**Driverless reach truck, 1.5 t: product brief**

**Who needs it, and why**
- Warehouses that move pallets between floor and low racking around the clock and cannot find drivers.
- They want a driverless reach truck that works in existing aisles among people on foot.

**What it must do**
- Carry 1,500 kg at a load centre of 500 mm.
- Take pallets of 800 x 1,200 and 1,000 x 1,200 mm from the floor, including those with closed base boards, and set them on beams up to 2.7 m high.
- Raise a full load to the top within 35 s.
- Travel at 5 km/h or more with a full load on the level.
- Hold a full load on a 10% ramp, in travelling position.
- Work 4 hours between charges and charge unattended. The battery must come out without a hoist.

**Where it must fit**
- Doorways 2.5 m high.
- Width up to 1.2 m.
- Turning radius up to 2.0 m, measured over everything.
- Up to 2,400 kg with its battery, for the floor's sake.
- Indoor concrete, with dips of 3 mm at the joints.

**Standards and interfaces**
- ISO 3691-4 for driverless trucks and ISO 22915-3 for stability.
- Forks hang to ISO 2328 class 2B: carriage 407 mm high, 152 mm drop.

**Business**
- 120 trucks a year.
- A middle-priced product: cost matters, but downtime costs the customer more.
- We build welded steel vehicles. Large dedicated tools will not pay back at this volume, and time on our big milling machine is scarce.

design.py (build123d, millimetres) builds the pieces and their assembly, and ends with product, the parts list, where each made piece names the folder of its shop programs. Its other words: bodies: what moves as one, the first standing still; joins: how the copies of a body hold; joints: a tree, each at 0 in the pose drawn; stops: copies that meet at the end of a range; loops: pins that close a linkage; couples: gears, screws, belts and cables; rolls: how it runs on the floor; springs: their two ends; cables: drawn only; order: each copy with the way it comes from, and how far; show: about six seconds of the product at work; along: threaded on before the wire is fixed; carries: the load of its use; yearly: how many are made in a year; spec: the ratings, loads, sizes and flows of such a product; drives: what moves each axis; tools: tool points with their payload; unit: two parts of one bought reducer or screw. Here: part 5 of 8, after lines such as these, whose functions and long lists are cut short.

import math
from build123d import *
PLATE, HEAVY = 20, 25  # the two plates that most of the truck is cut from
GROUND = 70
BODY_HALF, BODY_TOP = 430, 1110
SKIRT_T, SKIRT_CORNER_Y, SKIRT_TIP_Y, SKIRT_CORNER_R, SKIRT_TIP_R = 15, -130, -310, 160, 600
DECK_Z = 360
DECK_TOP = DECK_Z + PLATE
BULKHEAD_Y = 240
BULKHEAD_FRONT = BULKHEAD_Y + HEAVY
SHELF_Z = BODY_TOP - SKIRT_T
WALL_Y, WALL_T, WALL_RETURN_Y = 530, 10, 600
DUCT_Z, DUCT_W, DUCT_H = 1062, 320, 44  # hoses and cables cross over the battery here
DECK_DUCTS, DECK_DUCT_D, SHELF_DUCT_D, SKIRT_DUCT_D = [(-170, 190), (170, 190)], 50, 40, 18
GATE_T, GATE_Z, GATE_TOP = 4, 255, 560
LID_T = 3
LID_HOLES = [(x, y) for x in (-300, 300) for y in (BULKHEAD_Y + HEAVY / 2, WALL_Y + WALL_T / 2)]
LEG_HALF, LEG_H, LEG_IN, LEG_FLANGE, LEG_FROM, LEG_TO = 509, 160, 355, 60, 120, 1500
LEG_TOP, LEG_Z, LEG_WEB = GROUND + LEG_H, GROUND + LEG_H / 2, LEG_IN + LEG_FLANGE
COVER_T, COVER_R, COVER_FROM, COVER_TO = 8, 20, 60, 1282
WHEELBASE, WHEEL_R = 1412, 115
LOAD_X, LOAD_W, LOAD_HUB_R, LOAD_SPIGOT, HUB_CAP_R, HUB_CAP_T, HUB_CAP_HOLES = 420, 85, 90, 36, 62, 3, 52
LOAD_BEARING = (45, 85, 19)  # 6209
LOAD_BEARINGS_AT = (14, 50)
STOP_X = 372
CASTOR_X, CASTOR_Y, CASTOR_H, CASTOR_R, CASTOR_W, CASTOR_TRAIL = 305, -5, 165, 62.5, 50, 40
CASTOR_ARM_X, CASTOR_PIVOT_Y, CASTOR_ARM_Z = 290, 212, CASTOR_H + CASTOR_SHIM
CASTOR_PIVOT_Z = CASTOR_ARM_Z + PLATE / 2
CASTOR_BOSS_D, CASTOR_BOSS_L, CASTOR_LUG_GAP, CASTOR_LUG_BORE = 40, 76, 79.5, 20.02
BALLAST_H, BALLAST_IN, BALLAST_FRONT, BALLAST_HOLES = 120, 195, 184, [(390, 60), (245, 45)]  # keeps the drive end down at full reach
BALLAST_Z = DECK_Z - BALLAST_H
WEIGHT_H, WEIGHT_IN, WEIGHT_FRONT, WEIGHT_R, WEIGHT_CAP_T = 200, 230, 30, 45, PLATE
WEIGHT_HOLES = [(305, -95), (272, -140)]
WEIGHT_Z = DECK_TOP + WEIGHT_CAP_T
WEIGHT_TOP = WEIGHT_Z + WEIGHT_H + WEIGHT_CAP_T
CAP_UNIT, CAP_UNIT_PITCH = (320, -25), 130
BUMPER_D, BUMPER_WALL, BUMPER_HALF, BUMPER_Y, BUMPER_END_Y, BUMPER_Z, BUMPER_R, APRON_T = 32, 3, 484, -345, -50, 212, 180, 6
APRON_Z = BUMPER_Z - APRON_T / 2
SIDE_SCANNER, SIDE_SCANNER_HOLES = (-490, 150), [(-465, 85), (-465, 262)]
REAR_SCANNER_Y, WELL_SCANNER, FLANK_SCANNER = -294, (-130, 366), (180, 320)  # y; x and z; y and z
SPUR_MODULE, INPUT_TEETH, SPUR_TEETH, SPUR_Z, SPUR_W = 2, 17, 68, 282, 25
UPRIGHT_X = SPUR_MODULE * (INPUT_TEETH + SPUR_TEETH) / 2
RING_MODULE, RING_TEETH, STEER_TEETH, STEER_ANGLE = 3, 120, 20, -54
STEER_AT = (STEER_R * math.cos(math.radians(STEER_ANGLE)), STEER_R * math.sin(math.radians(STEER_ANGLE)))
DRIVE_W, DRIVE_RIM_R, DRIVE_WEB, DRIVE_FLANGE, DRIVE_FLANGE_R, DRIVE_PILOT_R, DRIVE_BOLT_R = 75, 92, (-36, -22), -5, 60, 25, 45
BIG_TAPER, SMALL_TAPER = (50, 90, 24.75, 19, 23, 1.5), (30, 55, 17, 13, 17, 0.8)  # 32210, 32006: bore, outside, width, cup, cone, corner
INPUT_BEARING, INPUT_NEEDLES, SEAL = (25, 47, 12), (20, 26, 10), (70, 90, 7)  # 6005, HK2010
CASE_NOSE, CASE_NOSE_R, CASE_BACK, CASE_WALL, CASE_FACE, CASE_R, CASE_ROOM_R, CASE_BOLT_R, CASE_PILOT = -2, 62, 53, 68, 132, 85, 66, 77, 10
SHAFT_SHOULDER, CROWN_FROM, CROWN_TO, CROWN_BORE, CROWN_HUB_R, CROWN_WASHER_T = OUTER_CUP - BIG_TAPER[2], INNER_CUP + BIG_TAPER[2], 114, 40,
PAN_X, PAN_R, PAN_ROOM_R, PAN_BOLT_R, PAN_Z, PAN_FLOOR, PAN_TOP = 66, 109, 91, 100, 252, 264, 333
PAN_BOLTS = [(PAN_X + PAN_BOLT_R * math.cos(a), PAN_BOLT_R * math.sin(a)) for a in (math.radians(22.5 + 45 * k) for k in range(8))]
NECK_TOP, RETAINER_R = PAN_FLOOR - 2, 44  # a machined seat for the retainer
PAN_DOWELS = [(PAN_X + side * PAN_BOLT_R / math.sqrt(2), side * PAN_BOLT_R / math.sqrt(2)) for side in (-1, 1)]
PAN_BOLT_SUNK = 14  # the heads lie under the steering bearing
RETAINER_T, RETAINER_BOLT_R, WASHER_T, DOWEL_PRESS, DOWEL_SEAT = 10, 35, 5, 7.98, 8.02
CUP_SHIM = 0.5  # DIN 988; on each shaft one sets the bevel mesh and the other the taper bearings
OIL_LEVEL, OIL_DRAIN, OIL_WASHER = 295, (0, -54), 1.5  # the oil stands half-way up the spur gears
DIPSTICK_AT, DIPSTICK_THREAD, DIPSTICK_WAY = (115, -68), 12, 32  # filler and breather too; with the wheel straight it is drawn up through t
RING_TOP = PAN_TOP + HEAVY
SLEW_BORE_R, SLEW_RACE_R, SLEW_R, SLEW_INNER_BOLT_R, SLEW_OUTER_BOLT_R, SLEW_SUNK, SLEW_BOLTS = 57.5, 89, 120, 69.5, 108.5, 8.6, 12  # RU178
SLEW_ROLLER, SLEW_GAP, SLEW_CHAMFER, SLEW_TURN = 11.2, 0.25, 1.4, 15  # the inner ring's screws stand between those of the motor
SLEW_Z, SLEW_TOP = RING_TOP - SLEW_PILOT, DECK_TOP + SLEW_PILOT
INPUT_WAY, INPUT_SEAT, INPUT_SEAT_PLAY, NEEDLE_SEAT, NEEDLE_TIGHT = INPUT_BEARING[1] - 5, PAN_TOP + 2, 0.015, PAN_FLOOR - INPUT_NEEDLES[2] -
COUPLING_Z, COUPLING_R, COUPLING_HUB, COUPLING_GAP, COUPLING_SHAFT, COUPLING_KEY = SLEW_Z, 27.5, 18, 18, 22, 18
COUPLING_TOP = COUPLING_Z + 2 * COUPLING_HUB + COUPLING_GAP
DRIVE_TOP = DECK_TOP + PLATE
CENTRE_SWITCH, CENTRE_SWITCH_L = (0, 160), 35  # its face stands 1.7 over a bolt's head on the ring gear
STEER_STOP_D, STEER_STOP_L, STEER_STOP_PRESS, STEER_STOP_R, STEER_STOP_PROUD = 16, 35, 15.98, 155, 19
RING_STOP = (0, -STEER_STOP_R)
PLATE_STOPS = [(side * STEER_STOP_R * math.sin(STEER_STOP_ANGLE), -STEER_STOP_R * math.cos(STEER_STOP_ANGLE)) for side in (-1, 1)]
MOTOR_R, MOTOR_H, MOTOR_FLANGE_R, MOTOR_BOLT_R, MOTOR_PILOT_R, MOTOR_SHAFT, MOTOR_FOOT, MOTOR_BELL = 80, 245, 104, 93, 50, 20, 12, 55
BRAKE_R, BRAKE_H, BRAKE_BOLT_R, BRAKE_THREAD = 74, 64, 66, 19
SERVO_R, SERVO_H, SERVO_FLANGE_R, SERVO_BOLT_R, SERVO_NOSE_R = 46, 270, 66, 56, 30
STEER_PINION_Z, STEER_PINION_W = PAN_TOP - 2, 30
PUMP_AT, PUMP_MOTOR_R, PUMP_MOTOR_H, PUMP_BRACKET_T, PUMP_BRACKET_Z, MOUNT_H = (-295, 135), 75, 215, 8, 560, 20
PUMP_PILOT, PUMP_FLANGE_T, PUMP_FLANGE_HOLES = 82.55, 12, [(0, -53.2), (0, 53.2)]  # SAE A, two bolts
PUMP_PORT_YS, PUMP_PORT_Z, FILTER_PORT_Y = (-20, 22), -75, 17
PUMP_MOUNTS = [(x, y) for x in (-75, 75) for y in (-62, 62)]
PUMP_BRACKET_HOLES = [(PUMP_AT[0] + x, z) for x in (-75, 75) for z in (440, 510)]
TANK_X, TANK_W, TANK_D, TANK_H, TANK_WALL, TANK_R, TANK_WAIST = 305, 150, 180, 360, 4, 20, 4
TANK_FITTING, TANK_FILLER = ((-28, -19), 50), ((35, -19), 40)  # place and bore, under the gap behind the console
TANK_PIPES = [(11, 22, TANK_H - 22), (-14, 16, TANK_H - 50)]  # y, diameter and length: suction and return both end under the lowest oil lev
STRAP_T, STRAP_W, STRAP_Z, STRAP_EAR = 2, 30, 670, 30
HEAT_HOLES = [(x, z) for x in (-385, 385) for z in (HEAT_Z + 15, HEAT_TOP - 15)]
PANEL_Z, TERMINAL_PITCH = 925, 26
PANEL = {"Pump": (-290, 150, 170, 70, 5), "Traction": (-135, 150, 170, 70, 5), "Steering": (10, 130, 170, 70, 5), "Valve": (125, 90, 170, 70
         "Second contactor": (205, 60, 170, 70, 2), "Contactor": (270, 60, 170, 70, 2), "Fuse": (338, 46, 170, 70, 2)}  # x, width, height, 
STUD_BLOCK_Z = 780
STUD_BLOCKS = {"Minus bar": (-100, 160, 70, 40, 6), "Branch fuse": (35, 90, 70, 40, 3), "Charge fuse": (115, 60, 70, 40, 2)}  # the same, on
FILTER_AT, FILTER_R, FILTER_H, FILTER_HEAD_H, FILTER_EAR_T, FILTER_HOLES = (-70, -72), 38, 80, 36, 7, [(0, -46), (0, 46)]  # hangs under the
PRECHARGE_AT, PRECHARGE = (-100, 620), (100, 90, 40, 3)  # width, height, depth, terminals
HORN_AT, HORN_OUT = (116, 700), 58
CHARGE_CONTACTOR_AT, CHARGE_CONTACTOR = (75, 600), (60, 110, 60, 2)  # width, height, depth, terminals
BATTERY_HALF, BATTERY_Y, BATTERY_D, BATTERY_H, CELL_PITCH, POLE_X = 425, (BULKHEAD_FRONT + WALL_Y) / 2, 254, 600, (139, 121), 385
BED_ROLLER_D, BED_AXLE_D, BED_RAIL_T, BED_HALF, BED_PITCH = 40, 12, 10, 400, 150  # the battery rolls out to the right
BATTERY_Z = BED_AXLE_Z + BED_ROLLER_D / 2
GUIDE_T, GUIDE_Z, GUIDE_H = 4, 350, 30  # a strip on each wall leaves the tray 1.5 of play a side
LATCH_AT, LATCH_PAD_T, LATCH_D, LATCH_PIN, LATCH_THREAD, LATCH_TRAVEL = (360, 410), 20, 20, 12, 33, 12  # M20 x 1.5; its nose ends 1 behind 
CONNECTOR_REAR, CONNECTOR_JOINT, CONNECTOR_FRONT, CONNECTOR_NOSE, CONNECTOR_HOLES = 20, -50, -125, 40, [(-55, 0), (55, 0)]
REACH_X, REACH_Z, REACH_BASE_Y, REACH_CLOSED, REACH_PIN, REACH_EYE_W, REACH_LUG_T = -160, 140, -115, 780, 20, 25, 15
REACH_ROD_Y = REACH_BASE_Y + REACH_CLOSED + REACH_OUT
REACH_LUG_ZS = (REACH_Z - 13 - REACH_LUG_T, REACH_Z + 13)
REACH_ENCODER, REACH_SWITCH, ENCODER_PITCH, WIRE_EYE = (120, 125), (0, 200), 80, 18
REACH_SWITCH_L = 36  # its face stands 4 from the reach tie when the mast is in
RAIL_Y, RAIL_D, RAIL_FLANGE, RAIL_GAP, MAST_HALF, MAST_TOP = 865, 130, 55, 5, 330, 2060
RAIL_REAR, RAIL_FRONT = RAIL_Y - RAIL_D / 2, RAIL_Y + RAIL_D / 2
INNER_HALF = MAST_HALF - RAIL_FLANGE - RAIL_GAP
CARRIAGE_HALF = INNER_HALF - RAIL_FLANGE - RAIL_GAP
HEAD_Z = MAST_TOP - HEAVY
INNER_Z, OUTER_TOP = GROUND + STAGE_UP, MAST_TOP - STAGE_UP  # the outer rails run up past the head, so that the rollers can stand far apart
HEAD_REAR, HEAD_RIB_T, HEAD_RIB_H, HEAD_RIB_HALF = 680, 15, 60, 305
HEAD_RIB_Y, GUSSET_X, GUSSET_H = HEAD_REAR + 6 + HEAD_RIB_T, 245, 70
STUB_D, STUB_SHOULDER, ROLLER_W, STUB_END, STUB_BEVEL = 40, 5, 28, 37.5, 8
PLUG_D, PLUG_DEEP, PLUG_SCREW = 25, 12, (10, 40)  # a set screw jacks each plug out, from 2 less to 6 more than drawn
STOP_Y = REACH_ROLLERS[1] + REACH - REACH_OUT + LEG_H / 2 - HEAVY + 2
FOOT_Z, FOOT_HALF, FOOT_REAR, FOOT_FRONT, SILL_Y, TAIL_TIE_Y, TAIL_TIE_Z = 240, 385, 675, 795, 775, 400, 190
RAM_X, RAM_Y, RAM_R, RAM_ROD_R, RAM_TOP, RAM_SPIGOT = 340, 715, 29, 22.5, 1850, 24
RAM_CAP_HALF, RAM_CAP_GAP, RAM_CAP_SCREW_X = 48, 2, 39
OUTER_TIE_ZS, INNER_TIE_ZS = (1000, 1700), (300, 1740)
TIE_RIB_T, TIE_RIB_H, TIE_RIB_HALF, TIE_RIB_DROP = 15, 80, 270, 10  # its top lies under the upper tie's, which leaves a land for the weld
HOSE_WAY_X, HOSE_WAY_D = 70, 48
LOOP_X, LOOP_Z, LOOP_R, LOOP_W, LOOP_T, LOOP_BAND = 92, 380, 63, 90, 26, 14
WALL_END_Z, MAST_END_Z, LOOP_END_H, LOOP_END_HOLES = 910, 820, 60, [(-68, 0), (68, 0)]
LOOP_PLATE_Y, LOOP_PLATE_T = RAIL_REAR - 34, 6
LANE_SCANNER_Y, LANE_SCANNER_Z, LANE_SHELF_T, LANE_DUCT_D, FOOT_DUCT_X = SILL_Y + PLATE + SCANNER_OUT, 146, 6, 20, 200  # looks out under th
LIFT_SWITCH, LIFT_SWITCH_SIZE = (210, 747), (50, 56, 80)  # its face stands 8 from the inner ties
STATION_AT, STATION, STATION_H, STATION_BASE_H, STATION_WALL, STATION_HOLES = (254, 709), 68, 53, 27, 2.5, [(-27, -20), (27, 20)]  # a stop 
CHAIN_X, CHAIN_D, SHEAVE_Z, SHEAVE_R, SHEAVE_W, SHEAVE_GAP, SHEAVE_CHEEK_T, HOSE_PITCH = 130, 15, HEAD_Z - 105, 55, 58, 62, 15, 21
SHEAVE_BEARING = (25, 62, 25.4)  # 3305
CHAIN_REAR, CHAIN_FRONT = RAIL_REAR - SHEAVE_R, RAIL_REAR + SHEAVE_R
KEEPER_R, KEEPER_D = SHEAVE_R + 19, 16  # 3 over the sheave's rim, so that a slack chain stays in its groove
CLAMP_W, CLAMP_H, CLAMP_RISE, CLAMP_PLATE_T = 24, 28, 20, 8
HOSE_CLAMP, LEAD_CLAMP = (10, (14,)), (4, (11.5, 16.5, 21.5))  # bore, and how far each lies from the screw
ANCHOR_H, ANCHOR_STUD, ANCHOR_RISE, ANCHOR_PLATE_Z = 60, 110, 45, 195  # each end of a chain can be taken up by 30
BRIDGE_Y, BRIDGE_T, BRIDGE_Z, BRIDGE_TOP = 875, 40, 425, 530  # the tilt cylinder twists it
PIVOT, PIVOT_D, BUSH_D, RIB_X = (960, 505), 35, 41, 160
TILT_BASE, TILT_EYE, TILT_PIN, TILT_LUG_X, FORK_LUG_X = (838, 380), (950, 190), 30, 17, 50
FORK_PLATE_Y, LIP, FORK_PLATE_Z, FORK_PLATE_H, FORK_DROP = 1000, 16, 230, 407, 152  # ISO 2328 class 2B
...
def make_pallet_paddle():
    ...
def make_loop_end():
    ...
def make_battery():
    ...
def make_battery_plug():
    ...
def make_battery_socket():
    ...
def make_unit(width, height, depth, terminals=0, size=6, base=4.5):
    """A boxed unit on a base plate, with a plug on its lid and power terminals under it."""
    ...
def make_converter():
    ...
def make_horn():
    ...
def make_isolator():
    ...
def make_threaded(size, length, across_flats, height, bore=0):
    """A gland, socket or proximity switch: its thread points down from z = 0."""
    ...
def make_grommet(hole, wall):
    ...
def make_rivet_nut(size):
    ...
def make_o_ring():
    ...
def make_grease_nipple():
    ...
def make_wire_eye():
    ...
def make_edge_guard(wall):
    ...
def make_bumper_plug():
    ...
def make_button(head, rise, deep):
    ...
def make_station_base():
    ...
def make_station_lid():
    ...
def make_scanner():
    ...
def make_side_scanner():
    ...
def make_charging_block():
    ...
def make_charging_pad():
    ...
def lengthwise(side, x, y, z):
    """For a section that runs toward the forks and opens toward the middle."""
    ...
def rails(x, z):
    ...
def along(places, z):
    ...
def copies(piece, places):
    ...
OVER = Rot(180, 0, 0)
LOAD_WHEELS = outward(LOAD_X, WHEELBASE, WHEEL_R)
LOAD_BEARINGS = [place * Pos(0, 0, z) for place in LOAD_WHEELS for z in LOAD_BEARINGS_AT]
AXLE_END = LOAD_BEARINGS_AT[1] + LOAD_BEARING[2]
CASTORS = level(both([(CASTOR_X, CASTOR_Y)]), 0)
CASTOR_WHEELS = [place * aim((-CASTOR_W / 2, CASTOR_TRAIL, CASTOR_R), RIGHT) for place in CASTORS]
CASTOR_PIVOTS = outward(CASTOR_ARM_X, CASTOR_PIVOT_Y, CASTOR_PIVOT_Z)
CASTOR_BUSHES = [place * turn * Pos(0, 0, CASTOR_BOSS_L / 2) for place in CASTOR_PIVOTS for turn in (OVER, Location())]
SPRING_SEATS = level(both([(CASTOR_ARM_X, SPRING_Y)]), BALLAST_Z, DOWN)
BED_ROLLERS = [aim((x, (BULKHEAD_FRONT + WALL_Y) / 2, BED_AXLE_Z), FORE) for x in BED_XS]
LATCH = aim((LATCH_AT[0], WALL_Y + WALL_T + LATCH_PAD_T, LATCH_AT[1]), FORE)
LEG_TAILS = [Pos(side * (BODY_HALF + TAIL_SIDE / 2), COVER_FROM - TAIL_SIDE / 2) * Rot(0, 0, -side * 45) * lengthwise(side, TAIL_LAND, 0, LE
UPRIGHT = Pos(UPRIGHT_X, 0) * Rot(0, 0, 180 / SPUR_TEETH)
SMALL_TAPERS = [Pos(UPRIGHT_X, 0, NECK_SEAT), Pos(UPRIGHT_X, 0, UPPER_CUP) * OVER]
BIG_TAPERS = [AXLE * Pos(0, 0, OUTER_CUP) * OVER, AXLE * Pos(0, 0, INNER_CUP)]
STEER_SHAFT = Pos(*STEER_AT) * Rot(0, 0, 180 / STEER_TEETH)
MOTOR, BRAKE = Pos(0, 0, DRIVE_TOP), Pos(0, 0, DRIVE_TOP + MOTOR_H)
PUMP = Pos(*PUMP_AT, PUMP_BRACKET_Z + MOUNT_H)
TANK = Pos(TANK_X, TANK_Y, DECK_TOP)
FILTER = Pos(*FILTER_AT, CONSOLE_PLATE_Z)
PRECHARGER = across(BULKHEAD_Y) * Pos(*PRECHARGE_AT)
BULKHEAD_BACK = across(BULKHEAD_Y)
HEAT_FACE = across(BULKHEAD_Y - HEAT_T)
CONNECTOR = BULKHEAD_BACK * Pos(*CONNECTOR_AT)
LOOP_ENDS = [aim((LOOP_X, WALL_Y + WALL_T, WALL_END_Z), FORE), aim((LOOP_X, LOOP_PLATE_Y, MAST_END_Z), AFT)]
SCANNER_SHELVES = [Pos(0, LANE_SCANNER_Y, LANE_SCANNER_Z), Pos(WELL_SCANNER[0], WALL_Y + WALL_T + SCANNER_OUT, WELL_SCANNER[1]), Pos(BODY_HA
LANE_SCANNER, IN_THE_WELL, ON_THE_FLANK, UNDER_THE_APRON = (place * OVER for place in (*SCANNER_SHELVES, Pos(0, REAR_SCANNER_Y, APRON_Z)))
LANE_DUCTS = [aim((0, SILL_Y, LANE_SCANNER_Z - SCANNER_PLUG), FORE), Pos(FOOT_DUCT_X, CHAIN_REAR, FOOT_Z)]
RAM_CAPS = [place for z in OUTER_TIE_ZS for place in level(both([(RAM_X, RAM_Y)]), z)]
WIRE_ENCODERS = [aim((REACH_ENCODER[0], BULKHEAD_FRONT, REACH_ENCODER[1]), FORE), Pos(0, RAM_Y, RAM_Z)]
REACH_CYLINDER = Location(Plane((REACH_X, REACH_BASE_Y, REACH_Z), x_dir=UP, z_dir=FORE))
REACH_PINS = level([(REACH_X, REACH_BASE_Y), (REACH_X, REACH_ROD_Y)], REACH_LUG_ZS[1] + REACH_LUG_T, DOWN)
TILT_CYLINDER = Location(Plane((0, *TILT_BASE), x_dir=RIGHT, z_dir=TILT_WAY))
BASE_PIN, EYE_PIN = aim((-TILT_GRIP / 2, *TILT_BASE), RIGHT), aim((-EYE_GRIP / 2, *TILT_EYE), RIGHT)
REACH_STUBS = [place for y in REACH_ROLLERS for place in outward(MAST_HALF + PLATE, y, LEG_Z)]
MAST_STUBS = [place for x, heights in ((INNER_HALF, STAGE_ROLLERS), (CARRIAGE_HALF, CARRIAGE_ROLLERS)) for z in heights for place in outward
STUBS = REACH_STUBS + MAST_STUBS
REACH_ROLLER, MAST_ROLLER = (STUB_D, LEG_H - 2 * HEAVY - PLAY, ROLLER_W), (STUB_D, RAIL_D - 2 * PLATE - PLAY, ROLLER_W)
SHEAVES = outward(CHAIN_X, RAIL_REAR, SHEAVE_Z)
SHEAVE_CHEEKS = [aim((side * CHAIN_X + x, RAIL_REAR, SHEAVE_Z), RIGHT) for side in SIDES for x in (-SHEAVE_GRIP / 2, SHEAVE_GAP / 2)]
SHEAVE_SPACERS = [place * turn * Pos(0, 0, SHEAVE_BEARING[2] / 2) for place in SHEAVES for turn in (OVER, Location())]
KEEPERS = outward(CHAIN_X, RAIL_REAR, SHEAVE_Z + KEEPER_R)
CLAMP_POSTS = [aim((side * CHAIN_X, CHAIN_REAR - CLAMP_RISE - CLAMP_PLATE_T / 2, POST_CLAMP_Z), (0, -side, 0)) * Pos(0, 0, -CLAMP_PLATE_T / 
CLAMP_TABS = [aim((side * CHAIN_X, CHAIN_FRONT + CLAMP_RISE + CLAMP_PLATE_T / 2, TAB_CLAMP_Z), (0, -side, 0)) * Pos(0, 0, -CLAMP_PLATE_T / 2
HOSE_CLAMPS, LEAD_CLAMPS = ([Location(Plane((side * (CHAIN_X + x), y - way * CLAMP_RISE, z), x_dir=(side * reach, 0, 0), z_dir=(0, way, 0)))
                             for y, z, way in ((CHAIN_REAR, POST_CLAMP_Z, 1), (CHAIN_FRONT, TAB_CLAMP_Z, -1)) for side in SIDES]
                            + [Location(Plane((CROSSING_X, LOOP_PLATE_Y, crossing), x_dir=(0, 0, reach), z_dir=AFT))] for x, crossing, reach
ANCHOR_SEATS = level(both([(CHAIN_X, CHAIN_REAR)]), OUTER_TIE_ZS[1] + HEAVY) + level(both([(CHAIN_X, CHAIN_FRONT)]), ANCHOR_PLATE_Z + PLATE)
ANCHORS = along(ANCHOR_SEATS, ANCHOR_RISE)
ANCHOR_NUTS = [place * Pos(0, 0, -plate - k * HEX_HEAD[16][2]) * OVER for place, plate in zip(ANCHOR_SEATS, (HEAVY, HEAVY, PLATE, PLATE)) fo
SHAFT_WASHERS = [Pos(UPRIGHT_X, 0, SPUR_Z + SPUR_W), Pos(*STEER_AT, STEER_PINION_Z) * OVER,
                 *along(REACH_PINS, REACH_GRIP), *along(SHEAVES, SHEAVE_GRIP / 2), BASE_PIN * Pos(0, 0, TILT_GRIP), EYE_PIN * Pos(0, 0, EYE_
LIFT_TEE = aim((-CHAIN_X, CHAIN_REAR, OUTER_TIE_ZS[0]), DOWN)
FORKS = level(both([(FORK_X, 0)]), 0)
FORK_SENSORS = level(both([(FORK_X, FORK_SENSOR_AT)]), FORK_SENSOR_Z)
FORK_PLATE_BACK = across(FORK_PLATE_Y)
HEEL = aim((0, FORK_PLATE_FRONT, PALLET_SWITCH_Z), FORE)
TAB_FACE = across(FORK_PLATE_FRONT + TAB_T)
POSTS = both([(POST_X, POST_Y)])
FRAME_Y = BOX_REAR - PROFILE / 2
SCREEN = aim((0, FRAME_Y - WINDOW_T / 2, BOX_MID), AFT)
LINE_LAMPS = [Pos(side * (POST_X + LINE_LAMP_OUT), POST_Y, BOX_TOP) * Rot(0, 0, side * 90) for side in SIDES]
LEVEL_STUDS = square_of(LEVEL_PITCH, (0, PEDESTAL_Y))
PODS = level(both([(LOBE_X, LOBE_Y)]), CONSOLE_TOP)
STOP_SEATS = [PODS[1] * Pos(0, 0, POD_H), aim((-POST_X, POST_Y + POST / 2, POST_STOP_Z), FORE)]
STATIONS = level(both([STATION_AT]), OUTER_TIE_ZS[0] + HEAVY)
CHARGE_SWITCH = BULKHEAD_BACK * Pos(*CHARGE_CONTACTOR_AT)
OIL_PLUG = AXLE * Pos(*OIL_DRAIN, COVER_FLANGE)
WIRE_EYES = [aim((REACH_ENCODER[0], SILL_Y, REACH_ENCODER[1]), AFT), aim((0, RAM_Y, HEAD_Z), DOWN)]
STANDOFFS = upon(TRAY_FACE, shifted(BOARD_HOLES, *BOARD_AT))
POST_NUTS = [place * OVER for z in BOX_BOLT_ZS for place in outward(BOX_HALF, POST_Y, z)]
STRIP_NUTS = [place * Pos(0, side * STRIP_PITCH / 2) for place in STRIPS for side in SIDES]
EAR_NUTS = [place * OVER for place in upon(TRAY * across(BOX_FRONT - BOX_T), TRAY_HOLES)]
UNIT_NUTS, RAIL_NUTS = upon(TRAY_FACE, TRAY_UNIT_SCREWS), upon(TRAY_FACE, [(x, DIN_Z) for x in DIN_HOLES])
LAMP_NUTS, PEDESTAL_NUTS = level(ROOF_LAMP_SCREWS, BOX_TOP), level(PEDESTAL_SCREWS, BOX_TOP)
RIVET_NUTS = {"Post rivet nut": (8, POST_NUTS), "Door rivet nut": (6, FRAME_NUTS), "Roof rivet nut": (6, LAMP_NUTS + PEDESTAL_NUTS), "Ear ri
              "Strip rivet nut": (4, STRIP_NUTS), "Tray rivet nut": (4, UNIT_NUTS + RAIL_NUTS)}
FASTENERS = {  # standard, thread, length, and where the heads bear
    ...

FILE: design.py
    "Lid screw": ("ISO7380", 5, 12, level(LID_HOLES, BODY_TOP + LID_T)),
    "Wheel bolt": ("ISO4017", 12, 30, [place * OVER for place in upon(AXLE, ring_of(DRIVE_BOLT_R, 5), DRIVE_WEB[0])]),
    "Shaft bolt": ("ISO4017", 8, 20, along(SHAFT_WASHERS, WASHER_T)),
    "Cover screw": ("ISO4762", 8, 25, upon(AXLE, ring_of(CASE_BOLT_R, 6), COVER_FLANGE)),
    "Oil plug": ("ISO4017", 10, 12, along([OIL_PLUG], OIL_WASHER)),
    "Crown bolt": ("ISO4017", 12, 35, along([AXLE], CROWN_TO + CROWN_WASHER_T)),
    "Centre mark": ("ISO4017", 8, 12, level([CENTRE_SWITCH], RING_TOP)),
    "Retainer screw": ("ISO4762", 6, 20, level(ring_of(RETAINER_BOLT_R, 3, 0, (UPRIGHT_X, 0)), NECK_TOP + RETAINER_T)),
    "Ring gear screw": ("ISO4762", 8, 25, level(PAN_BOLTS, RING_TOP - PAN_BOLT_SUNK)),
    "Slew inner screw": ("ISO4762", 8, 25, level(ring_of(SLEW_INNER_BOLT_R, SLEW_BOLTS, SLEW_TURN), DRIVE_TOP - 9)),
    "Slew outer screw": ("ISO4762", 8, 30, level(ring_of(SLEW_OUTER_BOLT_R, SLEW_BOLTS), SLEW_TOP - SLEW_SUNK)),
    "Motor screw": ("ISO4762", 8, 25, level(ring_of(MOTOR_BOLT_R, 6), DRIVE_TOP + MOTOR_FOOT)),
    "Brake screw": ("ISO4762", 6, 80, upon(BRAKE, ring_of(BRAKE_BOLT_R, 3, 90), BRAKE_H)),
    "Servo screw": ("ISO4762", 8, 25, level(ring_of(SERVO_BOLT_R, 3, STEER_ANGLE + 60, STEER_AT), DRIVE_TOP + 10)),
    "Drive plate bolt": ("ISO4762", 12, 35, level(DRIVE_PLATE_BOLTS, DRIVE_TOP)),
    "Pump bracket bolt": ("ISO4017", 10, 25, upon(BULKHEAD_BACK, PUMP_BRACKET_HOLES, PUMP_BRACKET_T)),
    "Pump flange screw": ("ISO4762", 10, 25, [place * OVER for place in upon(PUMP, PUMP_FLANGE_HOLES, -PUMP_FLANGE_T)]),
    "Pump screw": ("ISO4762", 8, 20, upon(PUMP, PUMP_MOUNTS, 10)),
    "Strap screw": ("ISO7380", 8, 16, upon(BULKHEAD_BACK, STRAP_HOLES, STRAP_T)),
    "Cap unit screw": ("ISO4762", 8, 20, level(both(CAP_UNIT_HOLES), WEIGHT_TOP + 8)),
    "Heat plate screw": ("ISO4762", 8, 20, upon(HEAT_FACE, HEAT_HOLES)),
    "Controller screw": ("ISO4762", 6, 12, upon(HEAT_FACE, PANEL_SCREWS, 4.5)),
    "Charge contactor screw": ("ISO4762", 6, 16, upon(BULKHEAD_BACK, CHARGE_CONTACTOR_SCREWS, 4.5)),
    "Precharge screw": ("ISO4762", 6, 16, upon(BULKHEAD_BACK, PRECHARGE_SCREWS, 4.5)),
    "Filter screw": ("ISO4762", 6, 12, [place * OVER for place in upon(FILTER, FILTER_HOLES, -FILTER_EAR_T)]),
    "Stud block screw": ("ISO4762", 6, 16, upon(BULKHEAD_BACK, STUD_BLOCK_SCREWS, 4.5)),
    "Connector screw": ("ISO4762", 6, 16, upon(CONNECTOR, CONNECTOR_HOLES, 4)),
    "Loop end screw": ("ISO7380", 6, 10, [screw for place in LOOP_ENDS for screw in upon(place, LOOP_END_HOLES, 3)]),
    "Horn screw": ("ISO7380", 8, 16, upon(BULKHEAD_BACK, [HORN_AT], 3)),
    "Reach encoder screw": ("ISO4762", 6, 16, upon(WIRE_ENCODERS[0], ENCODER_HOLES, 4)),
    "Lift encoder screw": ("ISO4762", 6, 16, upon(WIRE_ENCODERS[1], ENCODER_HOLES, 4)),
    "Lift switch screw": ("ISO4762", 5, 14, level(LIFT_SWITCH_SCREWS, OUTER_TIE_ZS[1] + HEAVY + 4)),
    "Lane scanner screw": ("ISO4762", 5, 14, [screw for place in SCANNER_SHELVES for screw in upon(place, CORNER_SCANNER_HOLES, LANE_SHELF_T)]),
    "Rear scanner screw": ("ISO7380", 5, 14, level(shifted(CORNER_SCANNER_HOLES, 0, REAR_SCANNER_Y), APRON_Z + APRON_T)),
    "Plug screw": ("ISO4026", *PLUG_SCREW, [place * OVER for place in along(STUBS, STUB_END - PLUG_DEEP - PLUG_SCREW[1])]),
    "Ram cap screw": ("ISO4762", 8, 55, [screw for place in RAM_CAPS for screw in upon(place * across(FOOT_REAR - RAM_Y), both([(RAM_CAP_SCREW_X, HEAVY / 2)]))]),
    "Keeper bolt": ("ISO4762", 10, 110, [place * OVER for place in along(KEEPERS, -SHEAVE_GRIP / 2)]),
    "Clamp screw": ("ISO4762", 6, 35, along(HOSE_CLAMPS + LEAD_CLAMPS, CLAMP_H)),
    "Station screw": ("ISO4762", 4, 10, level(STATION_SCREWS, OUTER_TIE_ZS[0] + HEAVY + STATION_WALL)),
    "Pallet switch screw": ("ISO7380", 5, 16, upon(HEEL, PALLET_SWITCH_HOLES, 4)),
    "Tilt sensor screw": ("ISO4762", 5, 12, upon(FORK_PLATE_BACK, TILT_SENSOR_SCREWS, 4)),
    "Ram bolt": ("ISO4017", 16, 50, level(both([(RAM_X, RAM_Y)]), MAST_TOP)),
    "Backrest bolt": ("ISO4017", 10, 20, [place * OVER for place in upon(TAB_FACE, TAB_SCREWS)]),
    "Fork sensor screw": ("ISO7380", 4, 10, [place * Pos(0, -20, 5) for place in FORK_SENSORS]),
    "Pillar screw": ("ISO4762", 10, 25, level(both(WEIGHT_HOLES[:1]), CONSOLE_PLATE_Z + CONSOLE_PLATE_T)),
    "Console screw": ("ISO4762", 6, 16, level(POD_SCREWS + ISOLATOR_SCREWS, CONSOLE_TOP + POD_FLOOR)),
    "Post bolt": ("ISO4762", 10, 25, level(both(shifted(POST_HOLES, POST_X, POST_Y)), POST_Z)),
    "Box bolt": ("ISO4017", 8, 20, along(POST_NUTS, BOX_T)),
    "Frame corner screw": ("ISO7380", 8, 45, level(both([(BOX_HALF - PROFILE / 2, FRAME_Y)]), BOX_TOP) + level(both([(BOX_HALF - PROFILE / 2, FRAME_Y)]), BOX_Z, DOWN)),
    "Frame screw": ("ISO7380", 6, 45, along(FRAME_NUTS, PROFILE)),
    "Screen screw": ("ISO7380", 4, 14, [place * OVER for place in upon(SCREEN, SCREEN_HOLES, -WINDOW_T)]),
    "Strip screw": ("ISO7380", 4, 14, along(STRIP_NUTS, 3)),
    "Tray screw": ("ISO7380", 5, 16, along(EAR_NUTS, BOX_T)),
    "Tray unit screw": ("ISO7380", 4, 14, along(UNIT_NUTS, 4)),
    "Rail screw": ("ISO7380", 4, 12, along(RAIL_NUTS, 1)),
    "Board screw": ("ISO4762", 3, 6, along(STANDOFFS, STANDOFF_H + BOARD_T)),
    "Alarm screw": ("ISO7380", 5, 12, level(ALARM_SCREWS, BOX_WALL_Z)),
    "Wiring cover screw": ("ISO7380", 4, 6, level(WIRING_COVER_HOLES, BOX_WALL_Z + WIRING_COVER_T)),
    "Lamp screw": ("ISO7380", 6, 20, along(LAMP_NUTS, 4)),
    "Line lamp screw": ("ISO7380", 6, 12, [screw for place in LINE_LAMPS for screw in upon(place, LAMP_HOLES, 4)]),
    "Pedestal screw": ("ISO4762", 6, 50, along(PEDESTAL_NUTS, PEDESTAL_FEET + PEDESTAL_T)),
    "Levelling stud": ("ROD", 10, 110, level(LEVEL_STUDS, LIDAR_Z + 11)),
    "Lidar screw": ("ISO4762", 5, 16, level(square_of(LIDAR_BOLTS, (0, PEDESTAL_Y)), LIDAR_Z - PEDESTAL_T, DOWN)),
}


def fasteners(name):
    standard, size, length, places = FASTENERS[name]
    return copies(make_screw(standard, size, length), places)


def rivet_nuts(name):
    size, places = RIVET_NUTS[name]
    return copies(make_rivet_nut(size), places)


if __name__ == "__main__":
    assembly = Compound(children=[
        across(BULKHEAD_FRONT) * make_bulkhead(),  # Bulkhead-1
        Pos(0, 0, GROUND) * make_skirt(),  # Skirt-1
        Pos(0, 0, DECK_Z) * make_deck(),  # Deck-1
        *copies(make_cheek(), abreast(BODY_HALF - SKIRT_T, SKIRT_T)),  # Cheek
        Pos(0, 0, SHELF_Z) * make_shelf(),  # Shelf-1
        Pos(0, (BULKHEAD_FRONT + WALL_Y) / 2, LEG_TOP) * make_battery_floor(),  # Battery floor-1
        Pos(0, 0, LEG_TOP) * make_front_wall(),  # Front wall-1
        *copies(make_bed_rail(), [across(BULKHEAD_FRONT + BED_RAIL_T), across(WALL_Y)]),  # Bed rail
        *copies(make_bed_axle(), BED_ROLLERS),  # Bed axle
        *copies(make_bed_roller(), BED_ROLLERS),  # Bed roller
        Pos(0, WALL_Y, BATTERY_Z + BATTERY_H + 3) * make_battery_keeper(),  # Battery keeper-1
        *copies(make_battery_guide(), [across(BULKHEAD_FRONT + GUIDE_T), across(WALL_Y)]),  # Battery guide
        LATCH * Pos(0, 0, -LATCH_PAD_T) * make_latch_pad(),  # Latch pad-1
        LATCH * make_latch_body(),  # Battery latch-1
        LATCH * make_latch_plunger(),  # Latch plunger-1
        *copies(make_gate_buffer(), [place * OVER for place in outward(BODY_HALF, BATTERY_Y, LATCH_AT[1])]),  # Gate buffer
        *copies(make_battery_gate(), abreast(BODY_HALF, GATE_T)),  # Battery gate
        Pos(0, 0, BODY_TOP) * make_battery_lid(),  # Battery lid-1
        *copies(make_oval_plate(), abreast(BODY_HALF, GATE_T)),  # Oval plate
        lengthwise(-1, LEG_WEB, LEG_FROM, LEG_Z) * make_left_leg(),  # Left leg-1
        lengthwise(1, LEG_WEB, LEG_FROM, LEG_Z) * make_right_leg(),  # Right leg-1
        *copies(make_leg_cover(), [lengthwise(side, LEG_HALF, COVER_FROM, LEG_Z) for side in SIDES]),  # Leg cover
        *copies(make_leg_tail(), LEG_TAILS),  # Leg tail
        *copies(make_fender(), abreast(LEG_WEB, LEG_HALF - LEG_WEB)),  # Fender
        *copies(make_stub_axle(), outward(LEG_WEB, WHEELBASE, WHEEL_R)),  # Stub axle

        *copies(make_wheel_hub(), LOAD_WHEELS),  # Wheel hub
        *copies(make_tyre(LOAD_HUB_R + 0.03, LOAD_W), LOAD_WHEELS),  # Load tyre
        *copies(make_inner_ring(*LOAD_BEARING), LOAD_BEARINGS),  # Wheel bearing inner
        *copies(make_outer_ring(*LOAD_BEARING), LOAD_BEARINGS),  # Wheel bearing outer
        *copies(make_wheel_spacer(), along(LOAD_WHEELS, LOAD_BEARINGS_AT[0] + LOAD_BEARING[2])),  # Wheel spacer
        *copies(make_axle_washer(), along(LOAD_WHEELS, AXLE_END) + along(SPRING_SEATS, SPRING_POST_L)),  # Axle washer
        *copies(make_hub_cap(), along(LOAD_WHEELS, LOAD_W)),  # Hub cap
        *copies(make_reach_stop(), [Pos(side * STOP_X, 0, LEG_TOP - HEAVY) * across(STOP_Y + HEAVY) for side in SIDES]),  # Reach stop
        *copies(make_ballast(), flipped(BALLAST_Z, BALLAST_H)),  # Ballast
        *copies(make_inner_castor_lug(), [Pos(0, CASTOR_PIVOT_Y, CASTOR_PIVOT_Z) * place for place in abreast(CASTOR_ARM_X - CASTOR_LUG_GAP / 2 - PLATE, PLATE)]),  # Inner castor lug
        *copies(make_outer_castor_lug(), [Pos(0, CASTOR_PIVOT_Y, CASTOR_PIVOT_Z) * place for place in abreast(CASTOR_ARM_X + CASTOR_LUG_GAP / 2, PLATE)]),  # Outer castor lug
        *copies(make_castor_arm(), flipped(CASTOR_ARM_Z, PLATE)),  # Castor arm
        *copies(make_castor_boss(), along(CASTOR_PIVOTS, -CASTOR_BOSS_L / 2)),  # Castor boss
        *copies(make_castor_bush(), CASTOR_BUSHES),  # Castor bush
        *copies(make_shoulder_screw(), [place * OVER for place in along(CASTOR_PIVOTS, CASTOR_LUG_GAP / 2)]),  # Castor pivot screw
        *copies(make_castor_spring(), SPRING_SEATS),  # Castor spring
        *copies(make_spring_post(), SPRING_SEATS),  # Spring post
        *copies(make_castor_shim(), along(CASTORS, CASTOR_H)),  # Castor shim
        *copies(make_castor_plate(), CASTORS),  # Castor plate
        *copies(make_castor_fork(), CASTORS),  # Castor fork
        *copies(make_tyre(10.05, CASTOR_W, CASTOR_R), CASTOR_WHEELS),  # Castor wheel
        *copies(make_reach_anchor(), [Pos(0, 0, z) for z in REACH_LUG_ZS]),  # Reach anchor
        *copies(make_corner_weight(), flipped(WEIGHT_Z, WEIGHT_H)),  # Corner weight
        *copies(make_weight_cap(), flipped(WEIGHT_Z + WEIGHT_H, WEIGHT_CAP_T) + flipped(DECK_TOP, WEIGHT_CAP_T)),  # Weight cap
        Pos(0, 0, BUMPER_Z) * make_bumper(),  # Bumper-1
        *copies(make_bumper_plug(), [aim((side * BUMPER_HALF, BUMPER_END_Y, BUMPER_Z), FORE) for side in SIDES]),  # Bumper plug
        Pos(0, 0, APRON_Z) * make_apron(),  # Apron-1
        *copies(make_bumper_lug(), along(SKIRT_FLATS, APRON_Z - SKIRT_T)),  # Bumper lug
        *copies(make_scanner(), CORNER_SCANNERS),  # Corner scanner
        UNDER_THE_APRON * make_scanner(),  # Rear scanner-1
        IN_THE_WELL * make_scanner(),  # Well scanner-1
        ON_THE_FLANK * make_scanner(),  # Flank scanner-1
        Pos(*SIDE_SCANNER, LEG_TOP) * make_side_scanner(),  # Side scanner-1
        CHARGER * make_charging_block(),  # Charging block-1
        *copies(make_charging_pad(), upon(CHARGER, both([(19, 0)]), 22)),  # Charging pad

        make_gear_case(),  # Gear case-1
        AXLE * make_case_cover(),  # Case cover-1
        AXLE * make_wheel_shaft(),  # Wheel shaft-1
        AXLE * make_drive_rim(),  # Drive rim-1
        AXLE * Pos(0, 0, -DRIVE_W / 2) * make_tyre(DRIVE_RIM_R, DRIVE_W),  # Drive tyre-1
        AXLE * Pos(0, 0, CASE_NOSE) * make_shaft_seal(),  # Shaft seal-1
        *copies(make_bore_circlip(BIG_TAPER[1]), [AXLE * Pos(0, 0, x) for x in WHEEL_CLIPS]),  # Cup circlip
        *copies(make_large_cup(), BIG_TAPERS),  # Large cup
        *copies(make_large_cone(), BIG_TAPERS),  # Large cone
        BIG_TAPERS[1] * Pos(0, 0, -CUP_SHIM) * make_ring(70, BIG_TAPER[1] - 0.1, CUP_SHIM),  # Large shim-1
        AXLE * Pos(0, 0, CONE_FRONTS[0]) * make_ring(BIG_TAPER[0] + 0.1, 62, CUP_SHIM),  # Cone shim-1
        AXLE * Pos(0, 0, CONE_FRONTS[0] + CUP_SHIM) * make_cone_spacer(),  # Cone spacer-1
        AXLE * Pos(0, 0, CROWN_TO) * make_crown_washer(),  # Crown washer-1
        *copies(make_ring(45, SMALL_TAPER[1] - 0.1, CUP_SHIM), along(SMALL_TAPERS, -CUP_SHIM)),  # Small shim
        AXLE * Pos(0, 0, O_RING_AT) * make_o_ring(),  # Cover seal-1
        OIL_PLUG * make_ring(10.2, 16, OIL_WASHER),  # Plug washer-1
        Pos(*DIPSTICK_AT, RING_TOP) * make_dipstick(),  # Dipstick-1
        *copies(make_cup(*SMALL_TAPER), SMALL_TAPERS),  # Small cup
        *copies(make_cone(*SMALL_TAPER), SMALL_TAPERS),  # Small cone
        AXLE * make_crown_wheel(),  # Crown wheel-1
        *copies(make_key(CROWN_KEY[0], CROWN_KEY[2]), [AXLE * Rot(0, 0, turn) * Pos(0, 0, CROWN_KEY[1]) for turn in CROWN_KEY_TURNS]),  # Crown key
        UPRIGHT * make_bevel_pinion(),  # Bevel pinion-1
        Pos(UPRIGHT_X, 0, NECK_TOP) * make_bearing_retainer(),  # Bearing retainer-1
        UPRIGHT * Pos(0, 0, SPUR_Z) * make_spur_gear(),  # Spur gear-1
        UPRIGHT * Pos(0, 0, SPUR_KEY[1]) * make_key(SPUR_KEY[0], SPUR_KEY[2]),  # Spur key-1
        *copies(make_shaft_washer(), SHAFT_WASHERS),  # Shaft washer
        make_input_pinion(),  # Input pinion-1
        Pos(0, 0, INPUT_SEAT) * make_inner_ring(*INPUT_BEARING),  # Input bearing inner-1
        Pos(0, 0, INPUT_SEAT) * make_outer_ring(*INPUT_BEARING),  # Input bearing outer-1
        Pos(0, 0, INPUT_CLIP) * make_circlip(INPUT_BEARING[0]),  # Input circlip-1
        Pos(0, 0, INPUT_CLIP) * make_bore_circlip(INPUT_BEARING[1]),  # Seat circlip-1
        Pos(0, 0, NEEDLE_SEAT) * make_ring(INPUT_NEEDLES[0] + 0.04, *INPUT_NEEDLES[1:]),  # Needle bearing-1
        Pos(0, 0, INPUT_KEY[1]) * make_key(INPUT_KEY[0], INPUT_KEY[2]),  # Input key-1
        *copies(make_coupling_hub(), [Pos(0, 0, COUPLING_Z), Pos(0, 0, COUPLING_TOP) * OVER]),  # Coupling hub
        Pos(0, 0, COUPLING_Z + COUPLING_HUB) * make_coupling_spider(),  # Coupling spider-1
        Pos(0, 0, PAN_TOP) * make_ring_gear(),  # Ring gear-1
        *copies(round_bar(8, 30), level(PAN_DOWELS, PAN_TOP - 12)),  # Dowel
        Pos(0, 0, SLEW_Z) * Rot(0, 0, SLEW_TURN) * make_slew_inner(),  # Slew inner-1
        Pos(0, 0, SLEW_Z) * make_slew_outer(),  # Slew outer-1
        Pos(0, 0, DECK_TOP) * make_drive_plate(),  # Drive plate-1
        *copies(round_bar(STEER_STOP_D, STEER_STOP_L), level([RING_STOP], RING_TOP + STEER_STOP_PROUD, DOWN) + level(PLATE_STOPS, DRIVE_TOP, DOWN)),  # Steering stop
        MOTOR * make_motor_stator(),  # Traction motor-1
        MOTOR * make_motor_bell(),  # Traction motor bell-1
        MOTOR * make_motor_rotor(),  # Traction rotor-1
        MOTOR * Pos(0, 0, MOTOR_KEY[1]) * make_key(MOTOR_KEY[0], MOTOR_KEY[2]),  # Motor key-1
        MOTOR * Pos(0, 0, BRAKE_KEY[1]) * make_key(BRAKE_KEY[0], BRAKE_KEY[2]),  # Brake key-1
        BRAKE * make_brake_body(),  # Brake-1
        BRAKE * make_brake_disc(),  # Brake disc-1
        Pos(*STEER_AT, DRIVE_TOP) * make_servo_case(),  # Steering motor-1
        STEER_SHAFT * Pos(0, 0, DRIVE_TOP) * make_servo_output(),  # Steering output-1
        STEER_SHAFT * Pos(0, 0, DRIVE_TOP + SERVO_KEY[1]) * make_key(SERVO_KEY[0], SERVO_KEY[2]),  # Steering key-1
        STEER_SHAFT * Pos(0, 0, STEER_PINION_Z) * make_steering_pinion(),  # Steering pinion-1
        Pos(*CENTRE_SWITCH, DRIVE_TOP) * make_threaded(12, CENTRE_SWITCH_L, 17, 20),  # Centre switch-1

        make_pump_bracket(),  # Pump bracket-1
        *copies(make_rubber_mount(), upon(PUMP, PUMP_MOUNTS, -MOUNT_H)),  # Rubber mount
        PUMP * make_pump_motor(),  # Pump motor-1
        PUMP * make_pump_bell(),  # Pump motor bell-1
        PUMP * make_gear_pump(),  # Gear pump-1
        TANK * make_tank(),  # Tank-1
        Pos(TANK_X, BULKHEAD_Y, STRAP_Z) * make_tank_strap(),  # Tank strap-1
        TANK * Pos(*TANK_FITTING[0], TANK_H) * make_tank_fitting(TANK_FITTING[1], 76, 40, 130, (-FILTER_PORT_Y, FILTER_PORT_Y), TANK_PIPES),  # Tank fitting-1
        FILTER * make_filter_head(),  # Filter head-1
        FILTER * Pos(0, 0, -FILTER_HEAD_H) * make_return_filter(),  # Return filter-1
        TANK * Pos(*TANK_FILLER[0], TANK_H) * make_tank_fitting(TANK_FILLER[1], 46, 32, 30),  # Filler cap-1
        Pos(*CAP_UNIT, WEIGHT_TOP) * make_valve_block(),  # Valve block-1
        Pos(-CAP_UNIT[0], CAP_UNIT[1], WEIGHT_TOP) * make_converter(),  # Converter-1
        BULKHEAD_BACK * make_heat_plate(),  # Heat plate-1
        HEAT_FACE * Pos(PANEL["Pump"][0], PANEL_Z) * make_unit(*PANEL["Pump"][1:]),  # Pump controller-1
        HEAT_FACE * Pos(PANEL["Traction"][0], PANEL_Z) * make_unit(*PANEL["Traction"][1:]),  # Traction controller-1
        HEAT_FACE * Pos(PANEL["Steering"][0], PANEL_Z) * make_unit(*PANEL["Steering"][1:]),  # Steering controller-1
        HEAT_FACE * Pos(PANEL["Valve"][0], PANEL_Z) * make_unit(*PANEL["Valve"][1:]),  # Valve controller-1
        HEAT_FACE * Pos(PANEL["Contactor"][0], PANEL_Z) * make_unit(*PANEL["Contactor"][1:]),  # Contactor-1
        HEAT_FACE * Pos(PANEL["Second contactor"][0], PANEL_Z) * make_unit(*PANEL["Second contactor"][1:]),  # Contactor-2
        HEAT_FACE * Pos(PANEL["Fuse"][0], PANEL_Z) * make_unit(*PANEL["Fuse"][1:]),  # Fuse-1
        BULKHEAD_BACK * Pos(STUD_BLOCKS["Minus bar"][0], STUD_BLOCK_Z) * make_unit(*STUD_BLOCKS["Minus bar"][1:]),  # Minus bar-1
        BULKHEAD_BACK * Pos(STUD_BLOCKS["Branch fuse"][0], STUD_BLOCK_Z) * make_unit(*STUD_BLOCKS["Branch fuse"][1:]),  # Branch fuse-1
        BULKHEAD_BACK * Pos(STUD_BLOCKS["Charge fuse"][0], STUD_BLOCK_Z) * make_unit(*STUD_BLOCKS["Charge fuse"][1:]),  # Charge fuse-1
        CONNECTOR * make_battery_plug(),  # Battery plug-1
        CONNECTOR * make_battery_socket(),  # Battery socket-1
        *copies(make_loop_end(), LOOP_ENDS),  # Loop end
        BULKHEAD_BACK * Pos(*HORN_AT) * Rot(0, 0, 90) * make_horn(),  # Horn-1
        CHARGE_SWITCH * make_unit(*CHARGE_CONTACTOR),  # Charge contactor-1
        PRECHARGER * make_unit(*PRECHARGE),  # Precharge unit-1
        *copies(make_wire_eye(), WIRE_EYES),  # Wire eye
        *copies(make_grommet(SKIRT_DUCT_D, SKIRT_T), along(SKIRT_DUCTS, -SKIRT_T)),  # Skirt grommet
        *copies(make_grommet(DECK_DUCT_D, PLATE), level(DECK_DUCTS, DECK_Z)),  # Deck grommet
        *copies(make_grommet(SHELF_DUCT_D, SKIRT_T), level(POSTS, SHELF_Z)),  # Shelf grommet
        *copies(make_grommet(HOSE_WAY_D, HEAVY), [place for z in OUTER_TIE_ZS for place in level(both([(HOSE_WAY_X, RAM_Y)]), z)]),  # Tie grommet
        Pos(0, BULKHEAD_Y + HEAVY / 2, DUCT_Z - DUCT_H / 2) * make_edge_guard(HEAVY),  # Bulkhead edge guard-1
        Pos(0, WALL_Y + WALL_T / 2, DUCT_Z - DUCT_H / 2) * make_edge_guard(WALL_T),  # Wall edge guard-1
        Pos(0, BATTERY_Y, BATTERY_Z) * make_battery(),  # Battery-1
        *copies(make_wire_encoder(), WIRE_ENCODERS),  # Wire encoder
        BULKHEAD_BACK * Pos(*REACH_SWITCH) * make_threaded(18, REACH_SWITCH_L, 24, 22),  # Reach switch-1
        REACH_CYLINDER * make_reach_barrel(),  # Reach barrel-1
        REACH_CYLINDER * make_reach_rod(),  # Reach rod-1
        *copies(make_reach_pin(), REACH_PINS),  # Reach pin

        *copies(make_reach_side(), abreast(MAST_HALF, PLATE)),  # Reach side
        Pos(0, 0, FOOT_Z) * make_mast_foot(),  # Mast foot-1
        across(SILL_Y + PLATE) * make_mast_sill(),  # Mast sill-1
        *copies(make_scanner_shelf(), SCANNER_SHELVES),  # Scanner shelf
        LANE_SCANNER * make_scanner(),  # Lane scanner-1
        *copies(make_grommet(LANE_DUCT_D, PLATE), LANE_DUCTS),  # Foot grommet
        Pos(LOOP_X, 0) * across(LOOP_PLATE_Y + LOOP_PLATE_T) * make_loop_plate(),  # Loop plate-1
        Pos(0, TAIL_TIE_Y, TAIL_TIE_Z) * make_reach_tie(),  # Reach tie-1
        *copies(make_reach_lug(), [Pos(REACH_X, REACH_ROD_Y, z) for z in REACH_LUG_ZS]),  # Reach lug
        *copies(make_outer_rail(), rails(MAST_HALF, GROUND)),  # Outer rail
        *copies(make_outer_tie(), [Pos(0, 0, z) for z in OUTER_TIE_ZS]),  # Outer tie
        Pos(0, 0, OUTER_TIE_ZS[1] + HEAVY - TIE_RIB_DROP) * across(FOOT_REAR) * make_tie_rib(),  # Tie rib-1
        *copies(make_roller_stub(), STUBS),  # Roller stub
        *copies(make_wear_plug(), along(STUBS, STUB_END)),  # Wear plug
        *copies(make_circlip(STUB_D), along(STUBS, STUB_SHOULDER + ROLLER_W)),  # Roller circlip
        *copies(make_inner_ring(*REACH_ROLLER), along(REACH_STUBS, STUB_SHOULDER)),  # Reach roller inner
        *copies(make_outer_ring(*REACH_ROLLER), along(REACH_STUBS, STUB_SHOULDER)),  # Reach roller
        *copies(make_inner_ring(*MAST_ROLLER), along(MAST_STUBS, STUB_SHOULDER)),  # Mast roller inner
        *copies(make_outer_ring(*MAST_ROLLER), along(MAST_STUBS, STUB_SHOULDER)),  # Mast roller
        *copies(make_ram_barrel(), level(both([(RAM_X, RAM_Y)]), 0)),  # Ram barrel
        *copies(make_ram_rod(), level(both([(RAM_X, RAM_Y)]), 0)),  # Ram rod
        *copies(make_ram_cap(), RAM_CAPS),  # Ram cap
        *copies(make_station_base(), STATIONS),  # Stop station
        *copies(make_station_lid(), STATIONS),  # Stop station lid
        *copies(make_button(40, 39, 40), along(STATIONS, STATION_H)),  # Stop station button
        *copies(make_clamp_post(), CLAMP_POSTS),  # Clamp post
        *copies(make_clamp_tab(), CLAMP_TABS),  # Clamp tab
        *copies(make_line_clamp(*HOSE_CLAMP), HOSE_CLAMPS),  # Hose clamp
        *copies(make_line_clamp(*LEAD_CLAMP), LEAD_CLAMPS),  # Lead clamp
        Pos(*LIFT_SWITCH, OUTER_TIE_ZS[1] + HEAVY) * Rot(0, 0, 90) * make_unit(*LIFT_SWITCH_SIZE, size=5, base=4),  # Lift switch-1
        LIFT_TEE * make_lift_tee(),  # Lift tee-1
        LIFT_TEE * GAUGE_PORT * make_threaded(10, 8, 17, 40),  # Pressure sensor-1
        Pos(-CHAIN_X, CHAIN_REAR, OUTER_TIE_ZS[0] + HEAVY) * make_nut(16),  # Tee nut-1
        *copies(make_chain_anchor(), ANCHORS),  # Chain anchor
        *copies(make_nut(16), ANCHOR_NUTS + ANCHOR_SEATS),  # Anchor nut

        *copies(make_inner_rail(), rails(INNER_HALF, INNER_Z)),  # Inner rail
        *copies(make_inner_tie(), [Pos(0, 0, z) * across(RAIL_REAR) for z in INNER_TIE_ZS]),  # Inner tie
        Pos(0, 0, HEAD_Z) * make_mast_head(),  # Mast head-1
        Pos(0, 0, HEAD_Z) * across(HEAD_RIB_Y) * make_head_rib(),  # Head rib-1
        *copies(make_head_gusset(), abreast(GUSSET_X, HEAD_RIB_T)),  # Head gusset

        *copies(make_sheave_cheek(), SHEAVE_CHEEKS),  # Sheave cheek
        *copies(make_sheave(), SHEAVES),  # Sheave
        *copies(make_inner_ring(*SHEAVE_BEARING), along(SHEAVES, -SHEAVE_BEARING[2] / 2)),  # Sheave bearing inner
        *copies(make_outer_ring(*SHEAVE_BEARING), along(SHEAVES, -SHEAVE_BEARING[2] / 2)),  # Sheave bearing outer
        *copies(make_sheave_spacer(), SHEAVE_SPACERS),  # Sheave spacer
        *copies(make_sheave_pin(), along(SHEAVES, -SHEAVE_GRIP / 2)),  # Sheave pin
        *copies(make_ring(10.5, KEEPER_D, SHEAVE_GAP), along(KEEPERS, -SHEAVE_GAP / 2)),  # Chain keeper
        *copies(make_nut(10), along(KEEPERS, SHEAVE_GRIP / 2)),  # Keeper nut

        *copies(make_carriage_side(), abreast(CARRIAGE_HALF - PLATE, PLATE)),  # Carriage side
        across(BRIDGE_Y + BRIDGE_T) * make_carriage_bridge(),  # Carriage bridge-1
        Pos(0, 0, ANCHOR_PLATE_Z) * make_anchor_plate(),  # Anchor plate-1
        *copies(make_carriage_lug(), abreast(TILT_LUG_X, PLATE)),  # Carriage lug
        aim((0, *PIVOT), RIGHT) * make_pivot_shaft(),  # Pivot shaft-1
        *copies(make_circlip(PIVOT_D), outward(CARRIAGE_HALF + 0.3, *PIVOT)),  # Pivot circlip
        *copies(make_pivot_bush(), outward(RIB_X + HEAVY, *PIVOT)),  # Pivot bush
        *copies(make_grease_nipple(), level(both([(RIB_X + HEAVY / 2, PIVOT[0])]), FORK_BAR_ZS[1])),  # Grease nipple
        TILT_CYLINDER * make_tilt_barrel(),  # Tilt barrel-1
        TILT_CYLINDER * make_tilt_rod(),  # Tilt rod-1
        BASE_PIN * make_tilt_pin(),  # Tilt pin-1
        EYE_PIN * make_eye_pin(),  # Eye pin-1
        across(FORK_PLATE_FRONT) * make_fork_plate(),  # Fork plate-1
        *copies(make_fork_bar(), [Pos(0, 0, z) * across(FORK_PLATE_Y) for z in FORK_BAR_ZS]),  # Fork bar
        *copies(make_fork_rib(), abreast(RIB_X, HEAVY)),  # Fork rib
        *copies(make_fork_lug(), abreast(FORK_LUG_X, PLATE)),  # Fork lug
        FORK_PLATE_BACK * Pos(*TILT_SENSOR_AT) * make_unit(*TILT_SENSOR, size=5, base=4),  # Tilt sensor-1
        *copies(make_fork(), FORKS),  # Fork
        *copies(make_fork_latch(), [place * Pos(0, FORK_PLATE_Y + LIP / 2, FORK_PLATE_TOP + 24) for place in FORKS]),  # Fork latch
        *copies(make_fork_sensor(), FORK_SENSORS),  # Fork sensor
        HEEL * make_pallet_switch(),  # Pallet switch-1
        HEEL * make_pallet_paddle(),  # Pallet paddle-1
        across(BACKREST_Y) * make_backrest(),  # Backrest-1
        aim((-BACKREST_BAR_L / 2, BACKREST_Y, BACKREST_BAR_Z), RIGHT) * make_backrest_bar(),  # Backrest bar-1
        *copies(make_backrest_rod(), level([(x, BACKREST_Y) for x in BACKREST_RODS], BACKREST_BAR_Z + BACKREST_BAR_D / 2)),  # Backrest rod
        *copies(make_backrest_tab(), [TAB_FACE * Pos(side * x, z) * Rot(0, 0, 90 - side * 90) for side in SIDES for x, z in TABS]),  # Backrest tab

        *copies(make_pillar(), level(both(WEIGHT_HOLES[:1]), WEIGHT_TOP)),  # Pillar
        Pos(0, 0, CONSOLE_PLATE_Z) * make_console_plate(),  # Console plate-1
        make_console(),  # Console-1
        *copies(make_grommet(POD_DUCT_D, CONSOLE_PLATE_T + CONSOLE_T), along(PODS, CONSOLE_PLATE_Z - CONSOLE_TOP)),  # Pod grommet
        *copies(make_ring(6.2, 7.9, CONSOLE_T + POD_FLOOR), level(POD_SCREWS, CONSOLE_TOP - CONSOLE_T)),  # Pod sleeve
        *copies(make_pod(), PODS),  # Pod
        PODS[0] * Pos(0, 0, POD_H) * make_button(30, 20, 45),  # Ready lamp-1
        *copies(make_button(40, 39, 47), along(STOP_SEATS, 2)),  # Stop button
        *copies(make_ring(BUTTON_D + 0.4, 70, 2), STOP_SEATS),  # Stop collar
        *copies(make_ring(BUTTON_D, 29, 6), along(PODS, POD_H - POD_WALL - 6)),  # Panel nut
        Pos(*ISOLATOR_AT, CONSOLE_TOP) * make_isolator(),  # Battery isolator-1
        *copies(make_ring(6.2, 7.9, CONSOLE_T), level(ISOLATOR_SCREWS, CONSOLE_TOP - CONSOLE_T)),  # Isolator sleeve
        Pos(*POSTS[0], POST_Z) * make_left_post(),  # Left post-1
        Pos(*POSTS[1], POST_Z) * make_right_post(),  # Right post-1
        *copies(make_post_foot(), level(POSTS, BODY_TOP)),  # Post foot
